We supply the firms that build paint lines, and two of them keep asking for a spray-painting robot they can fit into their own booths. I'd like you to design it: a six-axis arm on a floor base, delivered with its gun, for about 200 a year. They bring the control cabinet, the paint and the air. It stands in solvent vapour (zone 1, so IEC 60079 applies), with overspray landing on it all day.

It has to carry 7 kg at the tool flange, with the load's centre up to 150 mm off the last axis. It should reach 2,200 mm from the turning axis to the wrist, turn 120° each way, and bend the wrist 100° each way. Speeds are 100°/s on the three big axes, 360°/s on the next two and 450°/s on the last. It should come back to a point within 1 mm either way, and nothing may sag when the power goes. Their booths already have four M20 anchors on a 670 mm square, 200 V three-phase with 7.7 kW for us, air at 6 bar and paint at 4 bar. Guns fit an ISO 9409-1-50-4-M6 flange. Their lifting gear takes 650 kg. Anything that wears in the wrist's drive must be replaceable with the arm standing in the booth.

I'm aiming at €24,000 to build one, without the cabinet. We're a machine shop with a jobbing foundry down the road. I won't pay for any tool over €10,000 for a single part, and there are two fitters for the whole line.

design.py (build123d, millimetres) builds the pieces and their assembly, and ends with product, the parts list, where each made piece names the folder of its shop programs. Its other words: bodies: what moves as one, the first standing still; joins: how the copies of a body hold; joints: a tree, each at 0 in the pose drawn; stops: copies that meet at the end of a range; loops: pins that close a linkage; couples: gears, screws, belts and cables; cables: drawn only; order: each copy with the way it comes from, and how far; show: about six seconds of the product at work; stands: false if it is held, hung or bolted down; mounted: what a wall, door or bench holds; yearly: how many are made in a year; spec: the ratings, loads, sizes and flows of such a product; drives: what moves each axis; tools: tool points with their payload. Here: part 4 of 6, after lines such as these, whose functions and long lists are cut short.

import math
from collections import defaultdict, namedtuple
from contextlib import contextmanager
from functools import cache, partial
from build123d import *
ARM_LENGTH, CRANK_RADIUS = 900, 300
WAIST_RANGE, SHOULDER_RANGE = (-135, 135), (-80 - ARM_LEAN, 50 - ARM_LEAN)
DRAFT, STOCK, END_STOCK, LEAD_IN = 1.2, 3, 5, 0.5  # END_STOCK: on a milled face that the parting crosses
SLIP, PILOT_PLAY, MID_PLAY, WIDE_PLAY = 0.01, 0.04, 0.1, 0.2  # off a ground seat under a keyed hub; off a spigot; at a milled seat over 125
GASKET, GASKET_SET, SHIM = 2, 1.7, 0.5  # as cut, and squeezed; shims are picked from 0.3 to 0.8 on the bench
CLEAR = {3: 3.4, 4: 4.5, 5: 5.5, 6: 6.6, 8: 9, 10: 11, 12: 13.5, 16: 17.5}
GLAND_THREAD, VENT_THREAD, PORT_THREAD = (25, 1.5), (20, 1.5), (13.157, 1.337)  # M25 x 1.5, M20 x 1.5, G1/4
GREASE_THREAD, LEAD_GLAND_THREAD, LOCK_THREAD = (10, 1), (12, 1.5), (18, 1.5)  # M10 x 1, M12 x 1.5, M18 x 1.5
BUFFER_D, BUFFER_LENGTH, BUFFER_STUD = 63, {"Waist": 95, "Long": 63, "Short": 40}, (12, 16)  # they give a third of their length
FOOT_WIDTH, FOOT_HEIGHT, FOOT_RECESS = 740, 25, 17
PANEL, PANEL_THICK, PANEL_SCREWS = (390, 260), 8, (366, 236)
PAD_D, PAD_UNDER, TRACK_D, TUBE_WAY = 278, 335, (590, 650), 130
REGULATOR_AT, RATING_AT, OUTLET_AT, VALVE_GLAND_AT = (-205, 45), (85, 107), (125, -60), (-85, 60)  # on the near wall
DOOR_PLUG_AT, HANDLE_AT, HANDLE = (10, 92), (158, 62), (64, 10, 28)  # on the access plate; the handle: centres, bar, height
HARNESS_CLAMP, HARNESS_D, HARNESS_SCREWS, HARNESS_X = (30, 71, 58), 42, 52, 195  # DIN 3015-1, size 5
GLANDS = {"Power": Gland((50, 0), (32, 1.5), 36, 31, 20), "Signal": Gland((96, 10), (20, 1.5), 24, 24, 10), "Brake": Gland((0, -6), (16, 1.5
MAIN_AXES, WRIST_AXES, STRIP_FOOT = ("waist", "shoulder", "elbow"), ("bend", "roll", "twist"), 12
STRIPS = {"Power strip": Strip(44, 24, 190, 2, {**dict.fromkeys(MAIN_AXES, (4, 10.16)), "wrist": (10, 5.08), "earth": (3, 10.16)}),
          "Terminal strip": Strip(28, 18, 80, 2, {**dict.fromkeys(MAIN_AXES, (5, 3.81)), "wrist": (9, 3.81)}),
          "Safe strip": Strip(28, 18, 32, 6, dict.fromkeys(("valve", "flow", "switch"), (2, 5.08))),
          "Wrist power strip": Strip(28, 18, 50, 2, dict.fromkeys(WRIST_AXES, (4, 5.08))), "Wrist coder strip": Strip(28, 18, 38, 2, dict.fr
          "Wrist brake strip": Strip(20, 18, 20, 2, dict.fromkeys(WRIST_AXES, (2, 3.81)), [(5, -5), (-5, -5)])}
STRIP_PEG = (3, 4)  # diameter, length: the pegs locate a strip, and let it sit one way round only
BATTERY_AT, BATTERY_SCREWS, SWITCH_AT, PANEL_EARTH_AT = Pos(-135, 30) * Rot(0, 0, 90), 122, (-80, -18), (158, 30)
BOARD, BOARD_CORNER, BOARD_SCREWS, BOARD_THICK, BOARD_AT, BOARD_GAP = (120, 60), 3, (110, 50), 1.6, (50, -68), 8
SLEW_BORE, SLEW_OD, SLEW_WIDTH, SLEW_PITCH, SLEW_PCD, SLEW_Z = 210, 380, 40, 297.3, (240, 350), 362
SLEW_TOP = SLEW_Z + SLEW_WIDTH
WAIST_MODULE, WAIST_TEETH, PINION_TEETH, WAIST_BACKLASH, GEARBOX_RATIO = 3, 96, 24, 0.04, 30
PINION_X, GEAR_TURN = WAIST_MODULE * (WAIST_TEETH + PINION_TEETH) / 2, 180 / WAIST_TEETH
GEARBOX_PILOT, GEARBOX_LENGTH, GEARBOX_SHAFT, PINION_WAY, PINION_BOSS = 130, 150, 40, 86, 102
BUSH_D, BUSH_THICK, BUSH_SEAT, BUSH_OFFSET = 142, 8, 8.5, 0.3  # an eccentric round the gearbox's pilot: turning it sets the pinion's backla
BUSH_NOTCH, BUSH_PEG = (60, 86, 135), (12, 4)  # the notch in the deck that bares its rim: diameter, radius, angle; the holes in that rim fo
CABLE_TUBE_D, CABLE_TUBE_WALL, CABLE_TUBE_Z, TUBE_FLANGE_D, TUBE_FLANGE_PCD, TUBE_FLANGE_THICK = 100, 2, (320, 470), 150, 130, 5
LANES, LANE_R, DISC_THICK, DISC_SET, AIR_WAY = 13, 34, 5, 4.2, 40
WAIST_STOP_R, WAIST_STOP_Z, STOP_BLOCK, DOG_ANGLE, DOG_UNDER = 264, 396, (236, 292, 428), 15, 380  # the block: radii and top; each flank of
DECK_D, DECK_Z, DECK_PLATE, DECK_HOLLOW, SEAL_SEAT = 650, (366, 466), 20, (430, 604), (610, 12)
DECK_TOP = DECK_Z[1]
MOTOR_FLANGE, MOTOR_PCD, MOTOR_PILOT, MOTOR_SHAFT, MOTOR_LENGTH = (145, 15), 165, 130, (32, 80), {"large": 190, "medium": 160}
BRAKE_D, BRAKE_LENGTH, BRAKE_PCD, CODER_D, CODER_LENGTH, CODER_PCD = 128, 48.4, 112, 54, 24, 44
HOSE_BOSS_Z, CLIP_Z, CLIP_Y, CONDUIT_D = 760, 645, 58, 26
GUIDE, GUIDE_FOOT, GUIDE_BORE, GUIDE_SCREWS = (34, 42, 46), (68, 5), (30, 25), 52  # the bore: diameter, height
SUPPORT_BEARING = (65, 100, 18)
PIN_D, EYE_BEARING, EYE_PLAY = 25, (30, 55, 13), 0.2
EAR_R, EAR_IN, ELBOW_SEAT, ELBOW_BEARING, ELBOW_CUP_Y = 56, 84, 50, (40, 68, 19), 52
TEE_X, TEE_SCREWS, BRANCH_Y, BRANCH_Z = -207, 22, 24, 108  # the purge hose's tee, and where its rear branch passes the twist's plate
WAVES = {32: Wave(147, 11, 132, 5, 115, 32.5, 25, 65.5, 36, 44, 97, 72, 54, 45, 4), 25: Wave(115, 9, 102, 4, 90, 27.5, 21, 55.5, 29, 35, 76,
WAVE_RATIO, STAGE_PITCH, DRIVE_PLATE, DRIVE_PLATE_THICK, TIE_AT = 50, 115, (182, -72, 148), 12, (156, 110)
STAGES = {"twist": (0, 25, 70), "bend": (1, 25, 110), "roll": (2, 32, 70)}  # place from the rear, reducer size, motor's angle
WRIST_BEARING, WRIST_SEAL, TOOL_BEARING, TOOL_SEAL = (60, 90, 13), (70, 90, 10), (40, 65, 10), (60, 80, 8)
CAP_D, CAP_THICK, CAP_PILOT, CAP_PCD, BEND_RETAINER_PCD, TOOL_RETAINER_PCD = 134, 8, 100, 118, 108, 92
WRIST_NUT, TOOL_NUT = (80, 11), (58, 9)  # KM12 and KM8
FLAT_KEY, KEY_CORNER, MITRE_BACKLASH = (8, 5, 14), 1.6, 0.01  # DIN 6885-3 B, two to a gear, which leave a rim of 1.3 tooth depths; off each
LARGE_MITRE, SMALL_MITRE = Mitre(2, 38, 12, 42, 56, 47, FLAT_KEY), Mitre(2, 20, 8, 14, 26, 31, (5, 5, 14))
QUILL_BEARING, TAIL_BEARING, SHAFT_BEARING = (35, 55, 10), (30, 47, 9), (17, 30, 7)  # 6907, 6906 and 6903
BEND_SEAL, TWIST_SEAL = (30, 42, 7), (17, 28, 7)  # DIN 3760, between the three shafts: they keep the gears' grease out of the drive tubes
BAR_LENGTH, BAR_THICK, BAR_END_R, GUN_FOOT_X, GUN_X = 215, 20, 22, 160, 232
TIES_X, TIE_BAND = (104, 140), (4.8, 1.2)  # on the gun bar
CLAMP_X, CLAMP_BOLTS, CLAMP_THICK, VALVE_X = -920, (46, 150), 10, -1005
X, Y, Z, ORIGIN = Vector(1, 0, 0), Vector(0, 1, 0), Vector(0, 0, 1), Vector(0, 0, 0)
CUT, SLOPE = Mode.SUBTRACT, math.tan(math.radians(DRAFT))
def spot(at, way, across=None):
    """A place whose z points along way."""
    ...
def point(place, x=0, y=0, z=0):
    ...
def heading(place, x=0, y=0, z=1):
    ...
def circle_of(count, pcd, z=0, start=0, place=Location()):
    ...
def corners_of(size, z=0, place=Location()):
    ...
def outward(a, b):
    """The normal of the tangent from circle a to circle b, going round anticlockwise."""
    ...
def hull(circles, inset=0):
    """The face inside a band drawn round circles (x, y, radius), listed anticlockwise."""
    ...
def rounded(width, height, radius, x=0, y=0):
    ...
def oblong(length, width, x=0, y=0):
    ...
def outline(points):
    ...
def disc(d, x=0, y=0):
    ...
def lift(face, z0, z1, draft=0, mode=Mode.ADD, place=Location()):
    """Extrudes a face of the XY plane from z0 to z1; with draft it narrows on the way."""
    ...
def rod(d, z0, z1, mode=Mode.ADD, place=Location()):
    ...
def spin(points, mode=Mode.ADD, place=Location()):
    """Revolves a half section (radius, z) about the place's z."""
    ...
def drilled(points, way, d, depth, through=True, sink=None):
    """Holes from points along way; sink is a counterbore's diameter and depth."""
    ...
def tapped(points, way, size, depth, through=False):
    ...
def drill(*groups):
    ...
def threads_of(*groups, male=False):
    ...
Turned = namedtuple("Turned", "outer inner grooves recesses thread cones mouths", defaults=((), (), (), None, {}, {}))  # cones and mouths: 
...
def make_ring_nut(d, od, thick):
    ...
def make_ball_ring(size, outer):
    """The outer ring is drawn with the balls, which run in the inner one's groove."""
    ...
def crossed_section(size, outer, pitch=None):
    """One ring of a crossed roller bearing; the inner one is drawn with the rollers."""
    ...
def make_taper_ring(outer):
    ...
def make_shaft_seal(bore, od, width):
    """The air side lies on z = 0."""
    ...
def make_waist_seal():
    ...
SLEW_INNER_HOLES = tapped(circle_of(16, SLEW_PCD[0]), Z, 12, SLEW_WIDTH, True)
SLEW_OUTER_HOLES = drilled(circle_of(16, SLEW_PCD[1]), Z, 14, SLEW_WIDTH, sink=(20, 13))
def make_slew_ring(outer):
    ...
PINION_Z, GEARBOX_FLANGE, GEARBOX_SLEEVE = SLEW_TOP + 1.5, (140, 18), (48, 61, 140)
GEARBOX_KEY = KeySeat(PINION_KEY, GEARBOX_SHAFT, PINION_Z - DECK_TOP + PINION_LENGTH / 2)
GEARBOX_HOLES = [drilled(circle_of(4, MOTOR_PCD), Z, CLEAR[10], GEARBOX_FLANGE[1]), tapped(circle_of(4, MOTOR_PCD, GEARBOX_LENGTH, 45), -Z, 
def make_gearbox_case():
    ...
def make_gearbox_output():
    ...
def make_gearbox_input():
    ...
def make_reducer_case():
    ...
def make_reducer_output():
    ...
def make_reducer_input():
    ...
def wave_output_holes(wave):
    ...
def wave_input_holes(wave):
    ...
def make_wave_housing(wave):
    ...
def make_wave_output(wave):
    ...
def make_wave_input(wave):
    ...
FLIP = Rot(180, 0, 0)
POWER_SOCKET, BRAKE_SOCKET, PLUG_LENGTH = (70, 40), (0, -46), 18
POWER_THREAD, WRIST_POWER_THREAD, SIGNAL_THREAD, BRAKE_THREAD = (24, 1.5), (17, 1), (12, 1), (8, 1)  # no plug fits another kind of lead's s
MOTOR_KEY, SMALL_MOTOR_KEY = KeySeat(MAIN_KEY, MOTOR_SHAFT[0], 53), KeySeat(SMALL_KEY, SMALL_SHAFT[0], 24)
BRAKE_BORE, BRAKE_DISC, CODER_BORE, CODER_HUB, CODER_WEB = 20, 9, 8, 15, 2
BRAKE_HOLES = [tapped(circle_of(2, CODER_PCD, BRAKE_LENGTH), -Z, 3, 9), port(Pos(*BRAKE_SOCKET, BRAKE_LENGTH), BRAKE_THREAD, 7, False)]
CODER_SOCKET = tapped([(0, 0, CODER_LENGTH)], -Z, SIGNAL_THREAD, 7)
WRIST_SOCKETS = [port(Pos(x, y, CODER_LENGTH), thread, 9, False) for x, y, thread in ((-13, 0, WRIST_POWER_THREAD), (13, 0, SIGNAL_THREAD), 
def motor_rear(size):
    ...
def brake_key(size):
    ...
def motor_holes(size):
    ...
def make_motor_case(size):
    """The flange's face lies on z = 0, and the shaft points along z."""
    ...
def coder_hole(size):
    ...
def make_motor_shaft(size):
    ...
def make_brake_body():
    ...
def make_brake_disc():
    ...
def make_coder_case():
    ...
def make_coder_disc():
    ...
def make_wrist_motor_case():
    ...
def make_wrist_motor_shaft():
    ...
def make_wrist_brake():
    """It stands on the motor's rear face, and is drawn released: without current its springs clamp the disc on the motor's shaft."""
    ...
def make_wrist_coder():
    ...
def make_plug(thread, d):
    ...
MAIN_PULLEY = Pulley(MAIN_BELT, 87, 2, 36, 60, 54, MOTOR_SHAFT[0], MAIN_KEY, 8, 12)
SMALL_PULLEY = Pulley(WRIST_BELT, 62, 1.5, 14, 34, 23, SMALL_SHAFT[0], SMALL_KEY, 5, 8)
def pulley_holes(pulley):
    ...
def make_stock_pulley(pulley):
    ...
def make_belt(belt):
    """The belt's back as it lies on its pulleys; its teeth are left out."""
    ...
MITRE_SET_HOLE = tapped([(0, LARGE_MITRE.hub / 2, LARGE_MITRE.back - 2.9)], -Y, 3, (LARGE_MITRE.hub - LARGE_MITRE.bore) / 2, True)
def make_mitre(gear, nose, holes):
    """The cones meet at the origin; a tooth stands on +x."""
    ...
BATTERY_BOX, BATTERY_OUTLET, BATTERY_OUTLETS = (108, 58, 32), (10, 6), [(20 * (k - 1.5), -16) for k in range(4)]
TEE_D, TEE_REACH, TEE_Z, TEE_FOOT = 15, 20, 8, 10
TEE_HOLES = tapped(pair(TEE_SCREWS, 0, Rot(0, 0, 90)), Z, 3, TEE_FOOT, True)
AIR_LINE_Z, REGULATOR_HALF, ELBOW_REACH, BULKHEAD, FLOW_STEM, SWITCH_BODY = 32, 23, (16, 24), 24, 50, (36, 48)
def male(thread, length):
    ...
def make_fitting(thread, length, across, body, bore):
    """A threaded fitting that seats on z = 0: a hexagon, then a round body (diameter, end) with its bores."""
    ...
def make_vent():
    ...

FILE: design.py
def make_flow_switch():
    """The purge's only outlet; flap and contact lie in the stem, inside the base."""
    with BuildPart() as switch:
        add(make_fitting(VENT_THREAD, 8, 26, (24, 15), [(14, 13), (0, 15)]))
        spin([(7, -FLOW_STEM), (9, -FLOW_STEM), (9, -8), (7, -8)])
        drill(*(drilled([p], Z * p.Z - p, 6, 26) for p in circle_of(3, 26, 9.5)))
    return switch.part


def make_pressure_switch():
    """The high port opens into the purged room; the low one, in the stub, sees the booth through a sintered filter."""
    with BuildPart() as switch:
        add(make_fitting(PORT_THREAD, 7, 27, SWITCH_BODY, [(4, 20), (0, SWITCH_BODY[1])]))
        drill(drilled([(10, 0, SWITCH_BODY[1])], -Z, 4, 24, False))
    return switch.part


def make_air_elbow(stub):
    with BuildPart() as elbow:
        add(make_fitting(PORT_THREAD, stub, 17, (16, ELBOW_REACH[0] + 8), [(7, ELBOW_REACH[0] + 3), (0, ELBOW_REACH[0] + 8)]))
        rod(14, 5, ELBOW_REACH[1], place=Pos(0, 0, ELBOW_REACH[0]) * ALONG_X)
        rod(7, 0, ELBOW_REACH[1], CUT, Pos(0, 0, ELBOW_REACH[0]) * ALONG_X)
    return elbow.part


def make_purge_tee():
    run = Pos(0, 0, TEE_Z) * ALONG_X
    with BuildPart() as tee:
        lift(hull(oblong(TEE_SCREWS + 8, 8)), 0, TEE_FOOT, place=Rot(0, 0, 90))
        rod(TEE_D, -TEE_REACH, TEE_REACH, place=run)
        rod(TEE_D - 1, TEE_Z, TEE_Z + TEE_REACH)
        rod(7, -TEE_REACH, TEE_REACH, CUT, run)
        rod(6, TEE_Z, TEE_Z + TEE_REACH, CUT)
        drill(TEE_HOLES)
    return tee.part


def strip_holes(name):
    return tapped(pair(STRIPS[name].screws), Z, 3, STRIP_FOOT - 3)


def make_terminal_strip(name):
    """The feed's row lies toward +y; the plugs are drawn in."""
    strip, places = STRIPS[name], plug_places(name)
    row = strip.width / 4
    poles = [Vector(places[lead][0] + pitch * (k - (count - 1) / 2), y, pitch) for lead, (count, pitch) in strip.plugs.items() for k in range(count) for y in (row, -row)]
    with BuildPart() as block:
        lift(hull(rounded(strip_length(name), strip.width, 2)), 0, STRIP_FOOT)
        extrude([outline(corners_of((length, 2 * row - 1), 0, Pos(x, y))) for x, length, y in [(0, strip_length(name) - 4, row), *((*at, -row) for at in places.values())]], strip.height, dir=Z)
        extrude([disc(pitch / 2, x, y).moved(Pos(0, 0, strip.height)) for x, y, pitch in poles], 2, dir=-Z, mode=CUT)
        r, tip = STRIP_PEG[0] / 2, -STRIP_PEG[1]
        for p in strip.pegs:
            spin([(0, tip), (r - LEAD_IN, tip), (r, tip + LEAD_IN), (r, 0), (0, 0)], place=Pos(p))
        drill(strip_holes(name))
    return block.part


def make_buffer(length):
    (stud, reach), r = BUFFER_STUD, BUFFER_D / 2
    return make_spun((0, -reach), (stud / 2 - 1, -reach), (stud / 2, 1 - reach), (stud / 2, 0), (r, 0), (r, length - 8), (r - 4, length - 2), (r - 10, length), (0, length))


def make_grease_nipple():  # DIN 71412 A
    with BuildPart() as nipple:
        spin([(0, -5.5), (4.4, -5.5), (5, -4.9), (5, 0), (3, 0), (3, 3), (2.45, 4.4), (2.45, 5.8), (3.25, 6.8), (3.25, 7.9), (1.6, 10.5), (0, 10.5)])
        lift(hexagon(11), 0, 3, place=Rot(0, 0, 30))
        rod(2.5, -5.5, 3, CUT)
        rod(2, 10, 10.5, CUT)
        with Locations((0, 0, 9.6)):
            Sphere(0.9)
    return nipple.part


def make_screw_plug(d, length, key, head=None):
    """A flush plug, or one with a head (diameter, height)."""
    top = head[1] if head else 0
    with BuildPart() as plug:
        turn(Turned(steps(-length, (d, 0), *([head] if head else []))))
        lift(hexagon(key), top - length / 2, top, mode=CUT)
    return plug.part


HANDLE_HOLES = tapped([(0, s * HANDLE[0] / 2, 0) for s in (1, -1)], Z, 5, 10)


def make_handle():
    centres, bar, height = HANDLE
    with BuildPart() as handle:
        with BuildLine(Plane.YZ) as bow:
            FilletPolyline([(x * centres / 2, z * (height - bar / 2)) for x, z in ((-1, 0), (-1, 1), (1, 1), (1, 0))], radius=bar)
        sweep(disc(bar, 0, -centres / 2), bow.line)
        drill(HANDLE_HOLES)
    return handle.part


LUG_PALM, LUG_REACH, LUG_BARREL, WASHER_M6, HARNESS_SINK = 1.7, 18, 5.5, (6.4, 12, 1.6), 5


def make_earth_lug():
    barrel = spot((0, 0, LUG_BARREL / 2), X)
    with BuildPart() as lug:
        lift(hull([(0, 0, 5), (LUG_REACH - 6, 0, LUG_BARREL / 2)]), 0, LUG_PALM)
        rod(LUG_BARREL, LUG_REACH - 8, LUG_REACH, place=barrel)
        rod(3.8, LUG_REACH - 7, LUG_REACH, CUT, barrel)
        rod(6.4, 0, LUG_PALM, CUT)
    return lug.part


def make_harness_clamp():
    """Its two halves are drawn as one."""
    length, width, height = HARNESS_CLAMP
    with BuildPart() as clamp:
        lift(hull(rounded(length, width, 6)), 0, height)
        rod(HARNESS_D, -length, length, CUT, spot((0, 0, height / 2), X))
        drill(drilled([(0, s * HARNESS_SCREWS / 2, height) for s in (1, -1)], -Z, CLEAR[6], height, sink=(11, HARNESS_SINK)))
    return clamp.part


def make_edge_guard():
    outer, inner, foot = CABLE_TUBE_D / 2 - 0.3, CABLE_TUBE_D / 2 - CABLE_TUBE_WALL + 0.3, CABLE_TUBE_Z[0]
    return make_spun((outer, foot), (outer, foot + 8), (outer + 2, foot + 8), (outer + 2, foot - 2), (outer, foot - 4), (inner, foot - 4), (inner - 2, foot - 2), (inner - 2, foot + 8), (inner, foot + 8), (inner, foot))


def make_battery_box():
    with BuildPart() as box:
        lift(hull(rounded(*BATTERY_BOX[:2], 6)), 0, BATTERY_BOX[2])
        lift(hull(oblong(BATTERY_SCREWS + 12, 12)), 0, 3)
        for p in BATTERY_OUTLETS:
            rod(BATTERY_OUTLET[0], 0, BATTERY_OUTLET[1], place=Pos(*p, BATTERY_BOX[2]))
        drill(drilled(pair(BATTERY_SCREWS), Z, CLEAR[4], 3))
    return box.part


def make_hose_clamp():
    """A guide: its bore is wide and bell-mouthed, so that conduit or hoses slide."""
    (length, width, height), (bore, over) = GUIDE, GUIDE_BORE
    with BuildPart() as clamp:
        lift(hull(rounded(length, width, 0.5)), 0, height)
        rod(bore, -length, length, CUT, Pos(0, 0, over) * ALONG_X)
        fillet([e for e in clamp.edges().filter_by(GeomType.CIRCLE) if e.radius > 1], 4.5)
        lift(hull(rounded(GUIDE_FOOT[0], width, 8)), 0, GUIDE_FOOT[1])
        drill(drilled([(*p, 0) for p in GUIDE_POINTS], Z, CLEAR[6], GUIDE_FOOT[1]))
    return clamp.part


def tie_loop(x):
    """The gun bar's section at x, where a cable tie goes round it."""
    n = outward(*BAR_EDGE[::-1])
    return 2 * (BAR_EDGE[0][2] - (x - TIE_BAND[0] / 2) * n.X) / n.Y


def make_cable_tie(x):
    (width, thick), across = TIE_BAND, tie_loop(x)
    with BuildPart() as tie:
        lift(hull(rounded(across + 2 * thick, BAR_THICK + 2 * thick, thick)), -width / 2, width / 2)
        lift(outline(corners_of((7, 6), 0, Pos(0, -BAR_THICK / 2 - 3))), -4, 4)
        lift(outline(corners_of((across, BAR_THICK))), -4, 4, mode=CUT)
    return tie.part


AIR_LINE = spot((0, 0, AIR_LINE_Z), X)
UPRIGHT = spot((0, 0, AIR_LINE_Z), Y)
REGULATOR_PORTS = [tapped([(s * REGULATOR_HALF, 0, AIR_LINE_Z)], -X * s, PORT_THREAD, 10) for s in (1, -1)]
BOWL_THREAD, GAUGE_THREAD = (30, 1.5), (10, 1)
REGULATOR_PORTS += [tapped([(0, y, AIR_LINE_Z)], -Y * y / abs(y), BOWL_THREAD, 8) for y in (32, -22)]


def make_air_regulator():
    with BuildPart() as body:
        lift(hull(rounded(78, 62, 6, 0, -11)), 0, 3)
        lift(hull(rounded(2 * REGULATOR_HALF, 44, 4)), 3, AIR_LINE_Z + 23)
        rod(58, 22, 32, place=UPRIGHT)
        rod(7, -REGULATOR_HALF, REGULATOR_HALF, CUT, AIR_LINE)
        drill(drilled([(*p, 0) for p in REGULATOR_SCREWS], Z, CLEAR[6], 3), *REGULATOR_PORTS)
    return body.part


def make_purge_valve():
    with BuildPart() as valve:
        add(make_fitting(PORT_THREAD, 7, 19, (15, 84), [(7, 84)]))
        lift(hull(rounded(34, 30, 4)), 18, 70)
        rod(32, 15, 48, place=spot((0, 0, 40), X))
        rod(12, 48, 58, place=spot((0, 0, 40), X))
        rod(7, 0, 84, CUT)
    return valve.part


VALVE_BLOCK, VALVE_FOOT, VALVE_PORTS = (166, 52, 40), (60, 84, 10), (-17, 0, 17)
VALVE_BLOCK_X = VALVE_X - CLAMP_X - 36
VALVE_PORT_Z = VALVE_FOOT[2] + VALVE_BLOCK[2] / 2


def make_valve_block():
    top = VALVE_FOOT[2] + VALVE_BLOCK[2]
    with BuildPart() as block:
        lift(hull(rounded(*VALVE_FOOT[:2], 6, VALVE_X - CLAMP_X)), 0, VALVE_FOOT[2])
        lift(hull(rounded(*VALVE_BLOCK[:2], 4, VALVE_BLOCK_X)), VALVE_FOOT[2], top)
        for x in (-64, -24, 36):
            lift(disc(34, VALVE_BLOCK_X + x), top, top + 26, 4)
        for y in VALVE_PORTS:
            rod(12, -VALVE_BLOCK[0] / 2 - 10, VALVE_BLOCK[0] / 2 + 10, place=spot((VALVE_BLOCK_X, y, VALVE_PORT_Z), X))
            rod(6, -VALVE_BLOCK[0], VALVE_BLOCK[0], CUT, spot((VALVE_BLOCK_X, y, VALVE_PORT_Z), X))
        drill(drilled(VALVE_SCREWS, Z, CLEAR[6], VALVE_FOOT[2]))
    return block.part


GUN_BODY, GUN_AIR_Z, GUN_TRIGGER_Z, GUN_PAINT_Z, NIPPLE_REACH, FLUID_PORT_Z = (40, BAR_THICK + 7, 80), 62, 48, 50, 40, -18
GUN_HOLES = tapped([(*p, BAR_THICK) for p in GUN_SCREWS], Z, 5, 14, True)
GAUGE_AT = spot((GUN_X, -33, -26), -Y)
FLUID_REGULATOR_HOLES = [tapped([(*p, 0) for p in FLUID_REGULATOR_SCREWS], -Z, 5, 13), tapped([GAUGE_AT.position], Y, GAUGE_THREAD, 8)]


def make_spray_gun():
    d, top, end = GUN_BODY
    with BuildPart() as gun:
        lift(hull(rounded(44, 38, 6, GUN_FOOT_X + 10)), BAR_THICK, BAR_THICK + 14)
        lift(hull(oblong(GUN_X - GUN_FOOT_X + 8, 32, (GUN_X + GUN_FOOT_X + 24) / 2)), top, top + 14)
        rod(d, top, end, place=Pos(GUN_X, 0))
        rod(12, -NIPPLE_REACH, 0, place=spot((GUN_X, 0, GUN_AIR_Z), X))
        rod(8, -NIPPLE_REACH, 0, place=spot((GUN_X, 0, GUN_TRIGGER_Z), X))
        drill(drilled([(GUN_X - NIPPLE_REACH, 0, GUN_TRIGGER_Z)], X, 4, NIPPLE_REACH - 14, False))  # to the piston that lifts the needle
        rod(10, 0, NIPPLE_REACH - 8, place=spot((GUN_X, 0, GUN_PAINT_Z), X))
        drill(GUN_HOLES, drilled([(GUN_X + NIPPLE_REACH, 0, GUN_PAINT_Z)], -X, 5, NIPPLE_REACH + 2.5, False), drilled([(GUN_X, 0, end)], -Z, 5, end - GUN_PAINT_Z, False),  # the paint's way
              drilled([(GUN_X - NIPPLE_REACH, 0, GUN_AIR_Z)], X, 6, NIPPLE_REACH - 6, False), drilled([(GUN_X - 8, 0, end)], -Z, 4, end - GUN_AIR_Z, False))  # the air's
    return gun.part


def make_air_cap():
    with BuildPart() as cap:
        spin([(0, 0), (13, 0), (13, 8), (17, 10), (17, 24), (11, 29), (3, 29), (2, 32), (0, 32)])
        for side in (1, -1):
            lift(hull(rounded(6, 9, 2, side * 11)), 24, 37, 4)
        spin([(0, 0), (2.5, 0), (2.5, 24), (0.6, 28), (0.6, 32), (0, 32)], CUT)  # the paint's nozzle
        spin([(6, 0), (10, 0), (10, 4), (6, 4)], CUT)
        drill(drilled(circle_of(2, 13), Z, 1.5, 29))  # the atomising jets
    return cap.part


def make_fluid_regulator():
    with BuildPart() as body:
        spin([(0, 0), (29, 0), (29, -36), (31, -36), (31, -44), (20, -56), (7, -58), (7, -64), (4, -64), (4, -80), (0, -80)], place=Pos(GUN_X, 0))
        rod(11, -NIPPLE_REACH, NIPPLE_REACH, place=spot((GUN_X, 0, FLUID_PORT_Z), X))
        rod(5, -NIPPLE_REACH, NIPPLE_REACH, CUT, spot((GUN_X, 0, FLUID_PORT_Z), X))
        rod(15, -10, 0, place=GAUGE_AT)
        drill(*FLUID_REGULATOR_HOLES)
    return body.part


# ======== The list of pieces ========
LIGHT, DARK, GREY, SLATE = "#c9c6c4 paint", "#2f2c2e paint", "#a9aca6 paint", "#4a4a4c paint"
CAST, PLATE, BAR, RUBBER = "aluminium A356", "aluminium 5052-H32", "aluminium 6061-T6", "rubber NBR"
ALLOY, MILD, STRONG, STAINLESS = "alloy steel 42CrMo4", "mild steel S235", "structural steel S355", "stainless steel 304"
PIECES, MAKERS, PLACES, BODIES, JOINS, STEPS = {}, {}, defaultdict(list), defaultdict(list), [], [[]]


def made(name, material, finish, maker, *sizes, folder=None):
    PIECES[name] = {"folder": folder or name.lower().replace(" ", "_"), "material": material, "finish": finish}
    MAKERS[name] = partial(maker, *sizes)


def bought(name, sold_as, material, finish, grams, maker, *sizes, **more):
    PIECES[name] = {"bought": sold_as, "material": material, "finish": finish, "grams": grams, **more}
    MAKERS[name] = partial(maker, *sizes)


def standard(name, sold_as, maker, *sizes):
    PIECES[name], MAKERS[name] = {"bought": sold_as}, partial(maker, *sizes)
    return name


@cache
def piece(name):
    return MAKERS[name]()


made("Base", "cast iron", GREY, make_base)
PIECES["Base"]["threads"] = threads_of(BASE_FOOT_HOLES[1])
for name, finish, maker in [("Deck", GREY, make_deck), ("Turret", GREY, make_turret), ("Near cover", DARK, make_near_cover), ("Far cover", DARK, make_far_cover), ("Lower arm", LIGHT, make_lower_arm),
                            ("Crank", LIGHT, make_crank), ("Elbow housing", DARK, make_elbow_housing), ("Elbow cover", DARK, make_elbow_cover), ("Wrist body", SLATE, make_wrist_body), ("Wrist drum", SLATE, make_wrist_drum)]:
    made(name, CAST, finish, maker)
for name, material, finish in [("Access plate", PLATE, GREY), ("Connector plate", PLATE, GREY), ("Floor lid", PLATE, "aluminium"), ("Rating plate", PLATE, DARK), ("Hatch", PLATE, GREY), ("Hose bridge", PLATE, DARK),
                               ("Core plate", PLATE, LIGHT), ("Tube flange", MILD, "zinc steel"), ("Motor plate", BAR, "aluminium"), ("Wrist motor plate", BAR, "aluminium"), ("Twist drive plate", BAR, DARK),
                               ("Bend drive plate", BAR, "aluminium"), ("Roll drive plate", BAR, "aluminium"), ("Valve plate", BAR, DARK), ("Clamp plate", BAR, DARK),
                               ("Side lid", PLATE, DARK), ("Disc ring", PLATE, "aluminium"), ("Mesh bush", BAR, "aluminium"), ("Pin cap", STRONG, "zinc steel"), ("Gear cap", STRONG, "steel"),
                               ("Wrist shim", STAINLESS, "stainless steel"), ("Tool shim", STAINLESS, "stainless steel"), ("Cable disc", RUBBER, "black rubber"),
                               *((f"{part} gasket", RUBBER, "black rubber") for part in ("Panel", "Lid", "Hatch", "Cover", "Side", "Elbow"))]:
    made(name, material, finish, make_flat, name)

TURNED = {  # material, finish, shape, holes
    "Input housing": (BAR, "aluminium", INPUT_HOUSING, [INPUT_HOUSING_HOLES, INPUT_GREASE_HOLES]), "Journal": (ALLOY, "steel", JOURNAL, []), "Link pin": (ALLOY, "zinc steel", LINK_PIN, LINK_PIN_HOLES),
    "Pin spacer": ("steel C45", "steel", PIN_SPACER, []), "Elbow shaft": (ALLOY, "steel", ELBOW_SHAFT, [*ELBOW_SHAFT_HOLES, ELBOW_HEAD_HOLES]), "Elbow sleeve": (ALLOY, "steel", ELBOW_SLEEVE, []),
    "Spacer": (BAR, "black anodised aluminium", SPACER, []), "Roll quill": (ALLOY, "steel", ROLL_QUILL, [ROLL_QUILL_HOLES, ROLL_PIN_HOLE]), "Bend quill": (ALLOY, "steel", BEND_QUILL, []),
    "Twist shaft": (ALLOY, "steel", TWIST_SHAFT, [END_HOLE]), "Bend spindle": (ALLOY, "steel", BEND_SPINDLE, [BEND_SPINDLE_HOLES]), "Cross shaft": (ALLOY, "steel", CROSS_SHAFT, [END_HOLE, FAR_END_HOLE]),
    "Tool spindle": ("stainless steel 303", "stainless steel", TOOL_SPINDLE, [END_HOLE, *TOOL_SPINDLE_HOLES]), "Bend retainer": (BAR, "aluminium", BEND_RETAINER, [BEND_RETAINER_HOLES]),
    "Tool retainer": (BAR, "aluminium", TOOL_RETAINER, [TOOL_RETAINER_HOLES, RETAINER_PIN_HOLE]), "Wrist cap": (BAR, LIGHT, WRIST_CAP, [WRIST_CAP_HOLES]),
    "Plate spacer": (BAR, "aluminium", PLATE_SPACER, []), "Setting ring": ("steel C45", "steel", SETTING_RING, []),
    **{f"{name.capitalize()} hub": (MILD, "steel", *tube_hub(name)) for name in STAGES}}
for name, (material, finish, shape, holes) in TURNED.items():
    made(name, material, finish, make_turned, shape, holes, SHAFT_KEYS.get(name, ()), SHAFT_SPLINES.get(name))
for name in STAGES:
    made(f"{name.capitalize()} tube", STRONG, "steel", make_drive_tube, name)
for size in WAVES:
    made(f"Reducer pulley {size}", BAR, "aluminium", make_wave_pulley, size)
made("Waist gear", ALLOY, "steel", make_waist_gear)
made("Waist pinion", ALLOY, "steel", make_waist_pinion)
made("Cable tube", MILD, "zinc steel", make_cable_tube)
made("Junction board", "FR4", "green plastic", make_junction_board)
made("Long fork", BAR, LIGHT, make_fork, "long")
made("Short fork", BAR, LIGHT, make_fork, "short")
made("Link tube", BAR, LIGHT, make_link_tube)
made("Forearm tube", BAR, LIGHT, make_forearm_tube)
made("Forearm flange", BAR, LIGHT, make_forearm_flange)
made("Wrist block", BAR, LIGHT, make_wrist_block)
made("Gun bar", BAR, "aluminium", make_gun_bar)
made("Stop block", BAR, "aluminium", make_stop_block)
for name in STAGES:
    made(f"{name.capitalize()} sleeve", ALLOY, "steel", make_sleeve, name)
made("Data plate", PLATE, DARK, make_flat, "Data plate")
made("Door strip", PLATE, GREY, make_flat, "Door strip")

RACE, STEEL = "bearing steel 100Cr6", "steel C45"
for ring, outer in (("inner", False), ("outer", True)):
    bought(f"Waist bearing {ring} ring", "bolted crossed roller bearing 210 x 380 x 40, static 281 kN", RACE, "ground steel", (9405, 11895)[outer], make_slew_ring, outer,
           threads=[] if outer else threads_of(SLEW_INNER_HOLES))
    bought(f"Wrist bearing {ring} ring", "crossed roller bearing 60 x 90 x 13, split outer ring, 24.3 kN", RACE, "ground steel", (140, 160)[outer], make_spun, *crossed_section(WRIST_BEARING, outer))
    bought(f"Tool bearing {ring} ring", "crossed roller bearing 40 x 65 x 10, split outer ring, 10.6 kN", RACE, "ground steel", (70, 80)[outer], make_spun, *crossed_section(TOOL_BEARING, outer))
    bought(f"Elbow bearing {ring} ring", "taper roller bearing 32008, 40 x 68 x 19", RACE, "ground steel", (181, 89)[outer], make_taper_ring, outer)
    bought(f"Support bearing {ring} ring", "ball bearing 6013-2RS, 65 x 100 x 18", RACE, "ground steel", (150, 290)[outer], make_ball_ring, SUPPORT_BEARING, outer)
    bought(f"Input bearing {ring} ring", "double-row ball bearing 3207-2RS, 35 x 72 x 27", RACE, "ground steel", (150, 290)[outer], make_ball_ring, INPUT_BEARING, outer)
    bought(f"Quill bearing {ring} ring", "ball bearing 6907, 35 x 55 x 10, static 7.8 kN", RACE, "ground steel", (27, 48)[outer], make_ball_ring, QUILL_BEARING, outer)
    bought(f"Tail bearing {ring} ring", "ball bearing 6906, 30 x 47 x 9", RACE, "ground steel", (18, 32)[outer], make_ball_ring, TAIL_BEARING, outer)
    bought(f"Eye bearing {ring} ring", "ball bearing 6006-2RS, 30 x 55 x 13, static 8.3 kN", RACE, "ground steel", (40, 76)[outer], make_ball_ring, EYE_BEARING, outer)
    standard(f"Shaft bearing {ring} ring", "BEARING 6903", make_ball_ring, SHAFT_BEARING, outer)
ELBOW_SEAL = (ELBOW_SEAT, ELBOW_BEARING[1], 8)
for name, size, grams in [("Input seal", INPUT_SEAL, 18), ("Elbow seal", ELBOW_SEAL, 28), ("Wrist seal", WRIST_SEAL, 52), ("Tool seal", TOOL_SEAL, 37), ("Bend seal", BEND_SEAL, 9), ("Twist seal", TWIST_SEAL, 5)]:
    bought(name, "rotary shaft seal {} x {} x {}, type A, fkm".format(*size), "rubber", "black rubber", grams, make_shaft_seal, *size)
bought("Waist seal", "axial lip seal 590 x 610 x 12, nbr", "rubber", "black rubber", 290, make_waist_seal)
CIRCLIPS = {30: (1.2, SMALL_CLIP[0], 1.3, 4.8, 2), 55: (2, *EYE_GROOVE, 6.8, 9), 72: (2.5, 75, 2.65, 7.8, 18)}  # thickness, groove, its width, lug, grams
for bore, (thick, groove, width, lug, grams) in CIRCLIPS.items():
    bought(f"Circlip {bore}", f"bore circlip DIN 472 {bore} x {thick}, groove {groove} x {width}", "spring steel", "blackened steel", grams, make_circlip, groove, thick, lug, flexible=True)
for name, (d, pitch), (od, thick), grams in [("Wrist ring nut", ROLL_QUILL.thread[:2], WRIST_NUT, 170), ("Tool ring nut", TOOL_SPINDLE.thread[:2], TOOL_NUT, 85)]:
    bought(name, f"self-locking slotted bearing nut M{d}x{pitch}, {od} x {thick}", STEEL, "blackened steel", grams, make_ring_nut, d, od, thick, threads=threads_of(tapped([ORIGIN], Z, (d, pitch), thick)))
for size, bore, od, grams in [("Large", LARGE_MITRE.bore, 52, 2.9), ("Small", SMALL_MITRE.bore, 20, 0.6)]:
    bought(f"{size} shim", f"shim ring {bore} x {od} x {SHIM}, steel, DIN 988", "spring steel", "steel", grams, make_ring, bore + 0.2, od, SHIM)
for name, bore, cord in [("Input O-ring", REDUCER_BACK[0] - 1, 3), ("Cap O-ring", CAP_PILOT - 3, 2)]:
    standard(name, f"ORING {bore}x{cord}", make_o_ring, bore, cord)

GEARBOX, REDUCER = "planetary gearbox 142, 30 to 1, 400 N m, 3 arcmin, shaft 40 h6", "cycloidal reducer 160, 145 to 1, 1568 N m, 3920 peak, with main bearing"
bought("Waist gearbox case", GEARBOX, STEEL, "blackened steel", 11500, make_gearbox_case, threads=threads_of(GEARBOX_HOLES[1]))
bought("Waist gearbox output", GEARBOX, STEEL, "steel", 3000, make_gearbox_output)
bought("Waist gearbox input", GEARBOX, STEEL, "steel", 650, make_gearbox_input)
bought("Main reducer case", REDUCER, STEEL, "blackened steel", 8800, make_reducer_case)
bought("Main reducer output", REDUCER, STEEL, "steel", 16000, make_reducer_output)
bought("Main reducer input", REDUCER, STEEL, "steel", 1600, make_reducer_input)
for size, torque, grams in [(25, 39, (1428, 420, 200)), (32, 76, (3060, 900, 400))]:
    wave = WAVES[size]
    sold_as = f"strain wave reducer, hollow unit {size}, {WAVE_RATIO} to 1, {torque} N m, bore {wave.bore}"
    bought(f"Wave {size} housing", sold_as, STEEL, "blackened steel", grams[0], make_wave_housing, wave)
    bought(f"Wave {size} output", sold_as, STEEL, "steel", grams[1], make_wave_output, wave, threads=threads_of(wave_output_holes(wave)))
    bought(f"Wave {size} input", sold_as, STEEL, "steel", grams[2], make_wave_input, wave, threads=threads_of(wave_input_holes(wave)))
for size, rating, grams in [("large", "2.5 kW, 12 N m", (9800, 4200)), ("medium", "2 kW, 9.5 N m", (8000, 3400))]:
    sold_as = f"AC servo motor 200 V {rating} at 2000 rpm, 3000 at most, flange 145, pilot 130"
    bought(f"{size.capitalize()} motor", sold_as, STEEL, "black paint", grams[0], make_motor_case, size, threads=threads_of(*motor_holes(size)))
    bought(f"{size.capitalize()} motor shaft", sold_as, STEEL, "steel", grams[1], make_motor_shaft, size, threads=threads_of(coder_hole(size)))
BRAKE, CODER = "spring-applied brake 16 N m, 24 V, bore 20, 128 x 48.4", "absolute encoder 54, 5 V, hollow shaft 8"
WRIST_MOTOR = "AC servo motor 200 V 400 W, 1.27 N m at 3000 rpm, 4500 at most, flange 60, long shaft, with absolute encoder and spring-applied holding brake 1.5 N m, 24 V 0.32 A"
bought("Brake", BRAKE, MILD, "zinc steel", 2344, make_brake_body, threads=threads_of(*BRAKE_HOLES))
bought("Brake disc", BRAKE, STEEL, "dark grey steel", 330, make_brake_disc)
bought("Pulse coder", CODER, "PBT-GF30", "#c0281e plastic", 110, make_coder_case, threads=threads_of(CODER_SOCKET))
bought("Pulse coder disc", CODER, "stainless steel 304", "steel", 25, make_coder_disc)
bought("Wrist motor", WRIST_MOTOR, STEEL, "black paint", 900, make_wrist_motor_case)
bought("Wrist motor shaft", WRIST_MOTOR, STEEL, "steel", 400, make_wrist_motor_shaft)
bought("Wrist motor brake", WRIST_MOTOR, STEEL, "black paint", 350, make_wrist_brake)
bought("Wrist motor encoder", WRIST_MOTOR, "PBT-GF30", "#c0281e plastic", 90, make_wrist_coder, threads=threads_of(*WRIST_SOCKETS))
for name, rating, thread, d, grams in [("Power plug", "4 poles, 4 mm2, 50 A", POWER_THREAD, 30, 70), ("Wrist power plug", "4 poles, 14 A", WRIST_POWER_THREAD, 22, 35),
                                       ("Small plug", "8 poles, 2 A", SIGNAL_THREAD, 15, 15), ("Brake plug", "3 poles, 4 A", BRAKE_THREAD, 11, 7)]:
    bought(name, f"keyed round plug M{thread[0]}, {rating}", "zinc", "nickel", grams, make_plug, thread, d, threads=male(thread, 5))
for name, pulley, material, grams, belt_grams in [("Main", MAIN_PULLEY, STEEL, 1350, 190), ("Wrist", SMALL_PULLEY, BAR, 105, 14)]:
    belt = pulley.belt
    length = 2 * belt["centres"] + belt["pitch"] * belt["teeth"]
    bought(f"{name} pulley", f"timing pulley HTD {belt['pitch']}M, {belt['teeth']} teeth, {belt['width']} mm belt, bore {pulley.bore}, keyway", material, "steel", grams, make_stock_pulley, pulley,
           threads=threads_of(pulley_holes(pulley)))
    bought(f"{name} belt", f"timing belt round-tooth {belt['pitch']} mm, {belt['width']} wide, endless, {length} long, {length // belt['pitch']} teeth", "rubber", "black rubber", belt_grams, make_belt, belt, flexible=True)
for name, gear, nose, holes, grams in [("Large mitre gear", LARGE_MITRE, LARGE_NOSE, [MITRE_SET_HOLE], 270), ("Small mitre gear", SMALL_MITRE, SMALL_NOSE, [], 70)]:
    bought(name, f"hardened and ground mitre gear, module {gear.module}, {gear.teeth} teeth, bore {gear.bore} H7, keyed for {gear.key[0]} x {gear.key[1]}", "case-hardening steel 16MnCr5", "steel", grams, make_mitre, gear, nose, holes, threads=threads_of(*holes))

for size, joules, grams in [("Waist", 600, 390), ("Long", 400, 270), ("Short", 250, 185)]:
    bought(f"{size} buffer", f"polyurethane rubber buffer {BUFFER_D} x {BUFFER_LENGTH[size]}, 90 Shore A, {joules} J, M12 stud", "rubber", "black rubber", grams, make_buffer, BUFFER_LENGTH[size], threads=male(*BUFFER_STUD))
bought("Grease nipple", "grease nipple M10x1, DIN 71412 A, straight", MILD, "zinc steel", 6.1, make_grease_nipple, threads=male(GREASE_THREAD, 5.5))
bought("Grease plug", "taper screw plug DIN906 M10x1, steel, hexagon socket 5", MILD, "zinc steel", 4, make_screw_plug, GREASE_THREAD[0], 8, 5, threads=male(GREASE_THREAD, 8))
for name, thread, head, finish, grams in [("Drain plug", LEAD_GLAND_THREAD, (17, 4), "#c0281e plastic", 2), ("Test plug", VENT_THREAD, (26, 4), "black plastic", 5),
                                          ("Lock plug", LOCK_THREAD, (22, 4), "black plastic", 4)]:
    bought(name, "sealing screw plug M{}x{}, polyamide".format(*thread), "PA6", finish, grams, make_screw_plug, thread[0], 8, 6, head, threads=male(thread, 8))
bought("Handle", "bow handle, 10 mm round bar, 64 centres, tapped M5", STAINLESS, "stainless steel", 58, make_handle, threads=threads_of(HANDLE_HOLES))
TIE_WASHER = (8.4, 23, 4)  # it bridges the hole for a spacer's spigot
bought("Large washer M8", "thick hardened clamping washer DIN 6340 for M8, 23 x 4", STEEL, "blackened steel", 11, make_ring, *TIE_WASHER)
for name, x in zip(("Inner cable tie", "Outer cable tie"), TIES_X):
    bought(name, "cable tie 4.8 x 200", "PA6", "black plastic", 1.3, make_cable_tie, x, flexible=True)
bought("Vent", "purge relief valve M20 x 1.5 with flame arrester, tight up to 60 mbar", "stainless steel 304", "stainless steel", 45, make_vent, threads=male(VENT_THREAD, 8))
bought("Flow switch", "purge outlet M20 x 1.5 with flame arrester, a flap that opens at 3 mbar, and an Ex ia flow switch set to 150 l/min", "stainless steel 304", "stainless steel", 85, make_flow_switch, threads=male(VENT_THREAD, 8))
bought("Cable gland", "cable gland M12 x 1.5 for 3 to 6.5 mm cable", "brass", "nickel", 14, make_fitting, LEAD_GLAND_THREAD, 7, 15, (13, 18), [(4.2, 18)], threads=male(LEAD_GLAND_THREAD, 7))
bought("Conduit fitting", "conduit fitting M25 x 1.5 for 26 mm conduit, with an open cable grip that lets the purge air through", "brass", "nickel", 110, make_fitting, GLAND_THREAD, 12, 36, (34, 30), [(19, 10), (CONDUIT_D + 0.2, 30)], threads=male(GLAND_THREAD, 12))
for (name, gland), grips, finish, grams in zip(GLANDS.items(), ("14 to 21", "7 to 13", "5 to 9", "5 to 9"), ("nickel", "nickel", "nickel", "#4a86c8 paint"), (130, 47, 26, 26)):
    bought(f"{name} gland", "Ex e cable gland M{} x {} for {} mm cable, IP68, with strain relief".format(*gland.thread, grips), "brass", finish, grams,
           make_fitting, gland.thread, PANEL_THICK, gland.across, (gland.across - 1, gland.height), [(gland.cable + 0.2, gland.height)], threads=male(gland.thread, PANEL_THICK))
bought("Earth lug", "bare ring terminal 6 mm2, M6", "copper, tinned", "tin", 2.1, make_earth_lug)
bought("Harness clamp", f"rubber-lined pipe clamp DIN 3015-1, size 5, {HARNESS_D} mm", "PA6", "black plastic", 55, make_harness_clamp)
bought("Edge guard", f"edge guard clip strip with a steel core, for a {CABLE_TUBE_WALL} mm wall, cut to length", "rubber", "black rubber", 20, make_edge_guard)
bought("Pressure switch", "differential pressure switch 1 mbar, Ex ia, high port open, filtered low port G1/4", "brass", "black plastic", 120, make_pressure_switch, threads=male(PORT_THREAD, 7))
for d in (8, 6):
    bought(f"Hose union {d}", f"bulkhead hose union G1/4 for {d} mm hose", "stainless steel 316", "stainless steel", 40, make_fitting, PORT_THREAD, 20, 19, (15, 44), [(d + 0.2, 44)], threads=male(PORT_THREAD, 20))
bought("Air elbow", "push-in elbow G1/4 for 8 mm hose", "brass", "brass", 40, make_air_elbow, 7, threads=male(PORT_THREAD, 7))
bought("Bulkhead elbow", "push-in bulkhead elbow G1/4 for 8 mm hose on both sides", "brass", "brass", 55, make_air_elbow, BULKHEAD, threads=male(PORT_THREAD, BULKHEAD))
bought("Purge tee", "push-in tee for 8 mm hose, with a foot tapped M3", "brass", "brass", 55, make_purge_tee, threads=threads_of(TEE_HOLES))
for name, rating, finish, grams in [("Power strip", "15 poles 10 mm2 57 A at 10.16 and 10 poles 1.5 mm2 12 A at 5.08, 630 V, the earth poles bridged", "black plastic", 380),
                                    ("Terminal strip", "24 poles 1 mm2 8 A at 3.81, 160 V", "black plastic", 65), ("Safe strip", "6 poles 1.5 mm2 at 5.08, blue, for Ex i circuits 6 apart", "#4a86c8 plastic", 28),
                                    ("Wrist power strip", "12 poles 1.5 mm2 12 A at 5.08, 400 V, and an earth terminal", "black plastic", 48), ("Wrist coder strip", "18 poles 1 mm2 8 A at 3.81, 160 V", "black plastic", 50),
                                    ("Wrist brake strip", "6 poles 1 mm2 8 A at 3.81, 160 V, bridged to the two poles of a fourth plug that feeds them", "black plastic", 16)]:
    bought(name, f"plug-in terminal block with {len(STRIPS[name].plugs)} coded plugs, {rating}", "PA6", finish, grams, make_terminal_strip, name, threads=threads_of(strip_holes(name)))
bought("Battery box", "intrinsically safe battery unit, Ex ia: four C cells, 6 V, behind a potted 150 ohm resistor and three blocking diodes, with four keyed outlets", "ABS", "black plastic", 340, make_battery_box)
bought("Board spacer", "aluminium round spacer M3 x 8, plain, outside 6", BAR, "aluminium", 0.4, make_ring, 3.2, 6, BOARD_GAP)
bought("Hose clamp", f"hose guide block with a bell-mouthed bore of {GUIDE_BORE[0]}, for two M6", "PA6", "black plastic", 54, make_hose_clamp)
AIR_REGULATOR, GUN, FLUID_REGULATOR = "filter-regulator G1/4, 0.5 to 8 bar, with bracket", "automatic air spray gun, 1.2 mm nozzle, opened by trigger air", "fluid regulator 0 to 4 bar with gauge"
bought("Air regulator", AIR_REGULATOR, "zinc", "#3f8f6e paint", 380, make_air_regulator, threads=threads_of(*REGULATOR_PORTS))
bought("Air regulator knob", AIR_REGULATOR, "ABS", "black plastic", 50, make_spun, (0, -6), (15, -6), (15, 0), (23, 0), (23, 10), (20, 12), (19, 70), (15, 76), (0, 76), threads=male(BOWL_THREAD, 6))
bought("Air regulator bowl", AIR_REGULATOR, "PC", "#3a2c30 plastic", 90, make_spun, (0, -6), (15, -6), (15, 0), (23, 0), (23, 22), (21, 24), (20, 118), (13, 134), (5, 136), (5, 154), (0, 154),
       threads=male(BOWL_THREAD, 6))
bought("Purge valve", "solenoid purge valve G1/4, Ex ia coil 12 V 0.5 W, 3 mm orifice, with a needle bleed that makes up leaks when it is shut", "brass", "black paint", 320, make_purge_valve, threads=male(PORT_THREAD, 7))
bought("Valve block", "manifold with three hand-set shut-off valves, for atomising air, trigger air and paint", BAR, "black paint", 1300, make_valve_block)
bought("Spray gun", GUN, BAR, "#2a5cb0 paint", 420, make_spray_gun, threads=threads_of(GUN_HOLES))
bought("Air cap", GUN, "stainless steel 304", "stainless steel", 110, make_air_cap)
bought("Fluid regulator", FLUID_REGULATOR, BAR, "#2f86b5 paint", 450, make_fluid_regulator, threads=threads_of(*FLUID_REGULATOR_HOLES))
bought("Fluid gauge", FLUID_REGULATOR, "stainless steel 304", "white paint", 70, make_spun, (0, -6), (5, -6), (5, 0), (21, 0), (21, 12), (18, 14), (0, 14), threads=male(GAUGE_THREAD, 6))


# ======== Putting it together: each call places copies, and is a step of the order ========
def place(name, body, *places):
    first = len(PLACES[name]) + 1
    PLACES[name] += places
    copies = [f"{name}-{first + k}" for k in range(len(places))]
    BODIES[body] += copies
    return copies


def step(copies, way=None, travel=0, **more):
    STEPS[-1].append({"put": copies, **({"from": way, "travel": travel} if way else {}), **more})
    return copies[0]


def put(name, body, places, way=None, travel=0, **more):
    return step(place(name, body, *(places if isinstance(places, list) else [places])), way, travel, **more)


def put_unit(parts, way=None, travel=0):
    copies = [place(*part)[0] for part in parts]
    step(copies, way, travel)
    return copies


@contextmanager
def group(name, way=None, travel=0, **more):
    """What is put inside is built on the bench, and then comes in as one."""
    STEPS.append([])
    yield
    bench = STEPS.pop()
    STEPS[-1].append({"group": name, "steps": bench})
    step([f"@{name}"], way, travel, **more)


def join(a, b, how="press"):
    JOINS.append([a, b, how])


def screws(d, length, body, frame, points, z=None, out=Z, kind="ISO4762", washer=None, aside=None):
    """Screws at points of a frame (at height z, if given); their heads look along out."""
    way = heading(frame, *out)
    seats = [spot(point(frame, *(tuple(p)[:2] + (z,) if z is not None else p)), way, heading(frame, *(X if abs(out.X) < 0.5 else Y))) for p in points]
    if washer:
        put(standard(f"Washer M{d}", f"ISO7089 M{d}", make_ring, *washer), body, seats, way, 10)
        seats = [s * Pos(0, 0, washer[2]) for s in seats]
    word = {"ISO4762": "Screw", "ISO7380": "Button screw", "ISO4017": "Bolt", "ISO4026": "Set screw", "ROD": "Tie rod"}[kind]
    name = standard(f"{word} M{d}x{length}", f"{kind} M{d}x{length}", make_screw, kind, d, length)
    return put(name, body, seats, path=[way * (length + 2), aside]) if aside else put(name, body, seats, way, length + d)

def put_key(key, body, frame, shaft, then=None):
    """A key is pressed into its slot from outside; where a bore stands round it, it first comes along then. A flat key, whose slot is open at the end, is bedded in retaining compound."""
    name, out = "Key {}x{}x{}".format(*key.key), heading(frame * key_place(key))
    bought(name, "parallel key {} {} x {} x {}, steel C45".format("DIN6885-3 B" if key.key == FLAT_KEY else "DIN6885 A", *key.key), STEEL, "steel", round(math.prod(key.key) * 0.0075, 1), make_key, *key.key)
    join(put(name, body, frame * key_place(key), **({"path": [out * (KEY_SUNK[key.key[:2]] + 0.5), then]} if then else {"way": out, "travel": 12})), shaft, "glue" if key.key == FLAT_KEY else "press")


def put_fitting(name, body, *places):
    """Each is screwed into the face that its place stands on."""
    return [put(name, body, at, heading(at), 20) for at in places]


def put_dowel(d, length, body, frame, into):
    """Half of it is pressed into the face that the frame stands on."""
    join(put(standard(f"Dowel {d}x{length}", f"ISO2338 {d}x{length}", make_dowel, d, length), body, up(frame, -length / 2), heading(frame), length / 2 + 5), into)


def put_bearing(name, frame, housing, shaft, way, travel):
    """Both rings; housing and shaft are the bodies that they turn with."""
    return put_unit([(f"{name} outer ring", housing, frame), (f"{name} inner ring", shaft, frame)], way, travel)


def put_pulley(name, pulley, body, frame, way):
    copy = put(f"{name} pulley", body, frame, way, pulley.length + 30)
    screws(pulley.screw, pulley.screw_length, body, frame, [(0, pulley.bore / 2 + pulley.screw_length, pulley_holes(pulley).points[0].Z)], out=Y, kind="ISO4026")
    return copy


def put_lid(name, gasket, body, frame, points, thick=PANEL_THICK, length=20, inside=None):
    out = heading(frame)
    put(gasket, body, frame, out, 20)
    if inside:
        with group(name.lower(), out, 100):
            inside(frame * Pos(0, 0, GASKET_SET))
    else:
        put(name, body, frame * Pos(0, 0, GASKET_SET), out, 30)
    screws(6, length, body, frame, points, GASKET_SET + thick)


def up(frame, z):
    return frame * Pos(0, 0, z)


def put_earth(body, frame, *way_out):
    """An earth wire's lug on a screw of its own, on bare metal."""
    with group(f"earth {len(PLACES['Earth lug']) + 1}", path=[heading(frame) * 12, *way_out]):
        screws(6, 10, body, frame, [(0, 0, LUG_PALM + WASHER_M6[2])])
        put(standard("Washer M6", "ISO7089 M6", make_ring, *WASHER_M6), body, up(frame, LUG_PALM), -heading(frame), 12)
        put("Earth lug", body, frame, -heading(frame), 12)


JOINTS, COUPLES, MOTORS, HOME = [], [], {}, Location()
TREE = ["turret", "lower arm", "crank", "forearm", "link", "wrist body", "drum", "flange", "bend tube", "cross shaft", "twist tube"]  # from the base out


def hinge(name, on, moves, frame, **more):
    JOINTS.append({"name": name, "type": "hinge", "on": on, "moves": moves, "at": frame.position, "axis": heading(frame), **more})


def follower(name, on, frame, drive, between, **how):
    """A shaft on a hinge of its own, which gearing ties to another joint."""
    hinge(name, on, name, frame)
    COUPLES.append({"follows": name, "drive": drive, "between": between, **how})


def build_motor(axis, size, frame):
    """A main motor with its brake, pulse coder and plugs; all of them ride on the turret."""
    rotor, rear, back = f"{axis} rotor", frame * motor_rear(size), -heading(frame)
    case, shaft = put_unit([(f"{size.capitalize()} motor", "turret", frame), (f"{size.capitalize()} motor shaft", rotor, frame)])
    put_key(MOTOR_KEY, rotor, frame, shaft)
    put_key(brake_key(size), rotor, frame, shaft)
    put_unit([("Brake", "turret", rear), ("Brake disc", rotor, rear)], back, 80)
    screws(6, 60, "turret", rear, circle_of(3, BRAKE_PCD, BRAKE_LENGTH, 90))
    coder = up(rear, BRAKE_LENGTH)
    put_unit([("Pulse coder", "turret", coder), ("Pulse coder disc", rotor, coder)], back, 30)
    screws(3, 8, rotor, coder, [(0, 0, CODER_HUB)])
    screws(3, 30, "turret", coder, circle_of(2, CODER_PCD, CODER_LENGTH))
    put("Small plug", "turret", up(coder, CODER_LENGTH), back, 20)
    put("Brake plug", "turret", coder * Pos(BRAKE_SOCKET), back, 30)
    put("Power plug", "turret", rear * Pos(POWER_SOCKET), back, 60)
    MOTORS[axis] = (case, shaft, rear)
    return shaft


def screw_motor(frame):
    for side in (1, -1):
        screws(10, 30, "turret", frame, [p for p in circle_of(4, MOTOR_PCD, -MOTOR_FLANGE[1], 45) if p.Y * side > 0], out=-Z, aside=heading(frame, 0, side, 0) * 80)


# ---- Base ----
AIR_SET, CONNECTOR_PLATE = NEAR_WALL * Pos(REGULATOR_AT), up(REAR_WALL_AT, GASKET_SET)
AIR_INLET, AIR_ENTRY = AIR_SET * spot((-REGULATOR_HALF, 0, AIR_LINE_Z), -X, -Y), NEAR_WALL * spot((*AIR_PORT, 0), Z, Y)
PURGE_VALVE = AIR_SET * spot((REGULATOR_HALF, 0, AIR_LINE_Z), X, Y)
PURGE_OUTLET, VALVE_GLAND = NEAR_WALL * Pos(OUTLET_AT), NEAR_WALL * Pos(VALVE_GLAND_AT)
base = put("Base", "base", HOME)
for p in JACK_POINTS:
    with group(f"jack {len(PLACES['Nut M16']) + 1}", Z, 40):
        screws(16, 60, "base", HOME, [p], 60, kind="ISO4017")
        put(standard("Nut M16", "ISO4032 M16", make_nut, 16), "base", Pos(p), -Z, 50)
HARNESS_AT = Pos(HARNESS_X, 0, FOOT_HEIGHT)
with group("harness clamp", path=[Z * 120, X * 260]):  # in through the rear window, with its screws
    put("Harness clamp", "base", HARNESS_AT)
    screws(6, 60, "base", HOME, HARNESS_POINTS, FOOT_HEIGHT + HARNESS_CLAMP[2] - HARNESS_SINK)
put_earth("base", EARTHS["base"], Z * 110, X * 160)
for p in STOP_DOWELS:
    put_dowel(12, 30, "base", Pos(p), base)
with group("stop block", Z, 30):
    put("Stop block", "base", HOME)
    waist_buffers = put_fitting("Waist buffer", "base", *WAIST_BUFFERS)
screws(16, 70, "base", HOME, STOP_SCREWS, STOP_BLOCK[2] - STOP_SINK)
with group("air set", heading(AIR_SET), 40):
    put_unit([("Air regulator", "base", AIR_SET), ("Air regulator knob", "base", up(AIR_SET * UPRIGHT, 32)), ("Air regulator bowl", "base", up(AIR_SET * UPRIGHT * FLIP, 22))])
    put("Air elbow", "base", AIR_INLET, heading(AIR_INLET), 30)
    put("Purge valve", "base", PURGE_VALVE, heading(PURGE_VALVE), 30)
screws(6, 10, "base", AIR_SET, REGULATOR_SCREWS, 3)
put("Bulkhead elbow", "base", AIR_ENTRY, heading(NEAR_WALL), 30)
put("Flow switch", "base", PURGE_OUTLET, heading(NEAR_WALL), FLOW_STEM + 10)
put_fitting("Cable gland", "base", VALVE_GLAND)
put("Rating plate", "base", NEAR_WALL * Pos(RATING_AT), heading(NEAR_WALL), 20)
screws(4, 8, "base", NEAR_WALL * Pos(RATING_AT), RATING_SCREWS, 2, kind="ISO7380")

# ---- Waist ----
GEARBOX_AT, PINION_AT = Pos(PINION_X, 0, DECK_TOP), Pos(PINION_X, 0, PINION_Z)
WAIST_INPUT = GEARBOX_AT * Rot(0, 0, 180)
WAIST_MOTOR = up(WAIST_INPUT, GEARBOX_LENGTH) * FLIP
hinge("waist", "base", "turret", Pos(0, 0, SLEW_Z + SLEW_WIDTH / 2), range=WAIST_RANGE)
with group("turret", Z, 80):
    deck = put("Deck", "turret", HOME)
    put("Mesh bush", "turret", up(GEARBOX_AT, -BUSH_SEAT), Z, 20)
    put_earth("turret", EARTHS["deck"])
    with group("waist bearing", -Z, 90):
        put_bearing("Waist bearing", Pos(0, 0, SLEW_Z), "turret", "base", None, 0)
        gear_at = Location((0, 0, SLEW_TOP), (0, 0, GEAR_TURN))
        gear = put("Waist gear", "base", gear_at, Z, 20)
        screws(12, 40, "base", gear_at, WAIST_GEAR_HOLES.points, GEAR_HEIGHT - GEAR_SINK)
    screws(12, 50, "turret", HOME, DECK_SLEW_HOLES.points, SLEW_Z + SLEW_OUTER_HOLES.sink[1], -Z)
    with group("waist drive", Z, 80):
        _, gearbox_output, gearbox_input = put_unit([("Waist gearbox case", "turret", GEARBOX_AT), ("Waist gearbox output", "waist pinion", GEARBOX_AT), ("Waist gearbox input", "waist rotor", WAIST_INPUT)])
        put_key(GEARBOX_KEY, "waist pinion", GEARBOX_AT, gearbox_output)
        pinion = put("Waist pinion", "waist pinion", PINION_AT, -Z, 70)
        screws(8, 10, "waist pinion", PINION_AT, [(0, GEARBOX_SHAFT / 2 + 10, PINION_SCREW_Z)], out=Y, kind="ISO4026")
        with group("waist motor", Z, 100):
            build_motor("waist", "medium", WAIST_MOTOR)
        screw_motor(WAIST_MOTOR)
    # The mesh is set from above: with these screws loose, a peg in the deck's notch turns the bush; a set screw then locks it
    screws(10, 35, "turret", HOME, DECK_GEARBOX_POINTS, DECK_TOP + GEARBOX_FLANGE[1])
    screws(BUSH_PEG[1], 6, "turret", GEARBOX_AT * Rot(0, 0, BUSH_NOTCH[2]), [((GEARBOX_PILOT - MID_PLAY) / 2 + 6, 0, BUSH_THICK / 2 - BUSH_SEAT)], out=X, kind="ISO4026", aside=Z * 30)
    put_fitting("Grease nipple", "turret", *DECK_NIPPLES)
    put_fitting("Drain plug", "turret", SKIRT_PORT)
    join(put("Waist seal", "turret", Pos(0, 0, DECK_Z[0]), -Z, 30), deck)
    with group("cable tube", Z, 160):
        cable_tube = put("Cable tube", "turret", HOME)
        join(cable_tube, put("Tube flange", "turret", Pos(0, 0, DECK_TOP), Z, 40), "weld")
        join(put("Edge guard", "turret", HOME, -Z, 20), cable_tube, "clamp")
    disc_at = Pos(0, 0, DECK_TOP + TUBE_FLANGE_THICK)
    put("Cable disc", "turret", disc_at, Z, 20)
    put("Disc ring", "turret", up(disc_at, DISC_SET), Z, 20)
    screws(6, 30, "turret", disc_at, TUBE_SCREWS, DISC_SET + TUBE_FLANGE_THICK)
    for p in TURRET_DOWELS:
        put_dowel(12, 30, "turret", Pos(p.X, p.Y, DECK_TOP), deck)
    put("Turret", "turret", HOME, Z, 450)
    screws(12, 45, "turret", HOME, TURRET_FEET, DECK_UNDER, -Z)
screws(12, 45, "base", HOME, BASE_SLEW_HOLES.points, PAD_UNDER, -Z)
follower("waist pinion", "turret", PINION_AT, "waist", [pinion, gear], ratio=WAIST_TEETH / PINION_TEETH)
follower("waist rotor", "turret", up(GEARBOX_AT, GEARBOX_LENGTH), "waist pinion", [gearbox_input, gearbox_output], ratio=GEARBOX_RATIO, unit=True)


# ---- Lower arm and crank ----
def fill_eye(frame, body, eye):
    """Two bearings behind a circlip, and a spacer pressed into each; frame's z points to the near side."""
    near, width = heading(frame), EYE_BEARING[2]
    rings = [put_bearing("Eye bearing", up(frame, z), body, "link", near, 45) for z in (-width, 0)]
    JOINS.extend([outer, eye, "press"] for outer, _ in rings)
    put("Circlip 55", body, up(frame, width), near, 15)
    for at, ring in zip((frame * FLIP, frame), rings):
        join(put("Pin spacer", "link", at, heading(at), 25), ring[1])


LOWER_EYE, UPPER_EYE, ELBOW_AXIS = LINK * AGAINST_Y, up(LINK, ARM_LENGTH) * AGAINST_Y, FOREARM * ALONG_Y
CONDUIT_CLAMP, HOSE_CLAMP = ARM * CLIP, ARM * HOSE_BOSS
arm_buffer, crank_buffer, brow_buffer = put_fitting("Long buffer", "turret", HORNS[1], HORNS[-1], BROW)
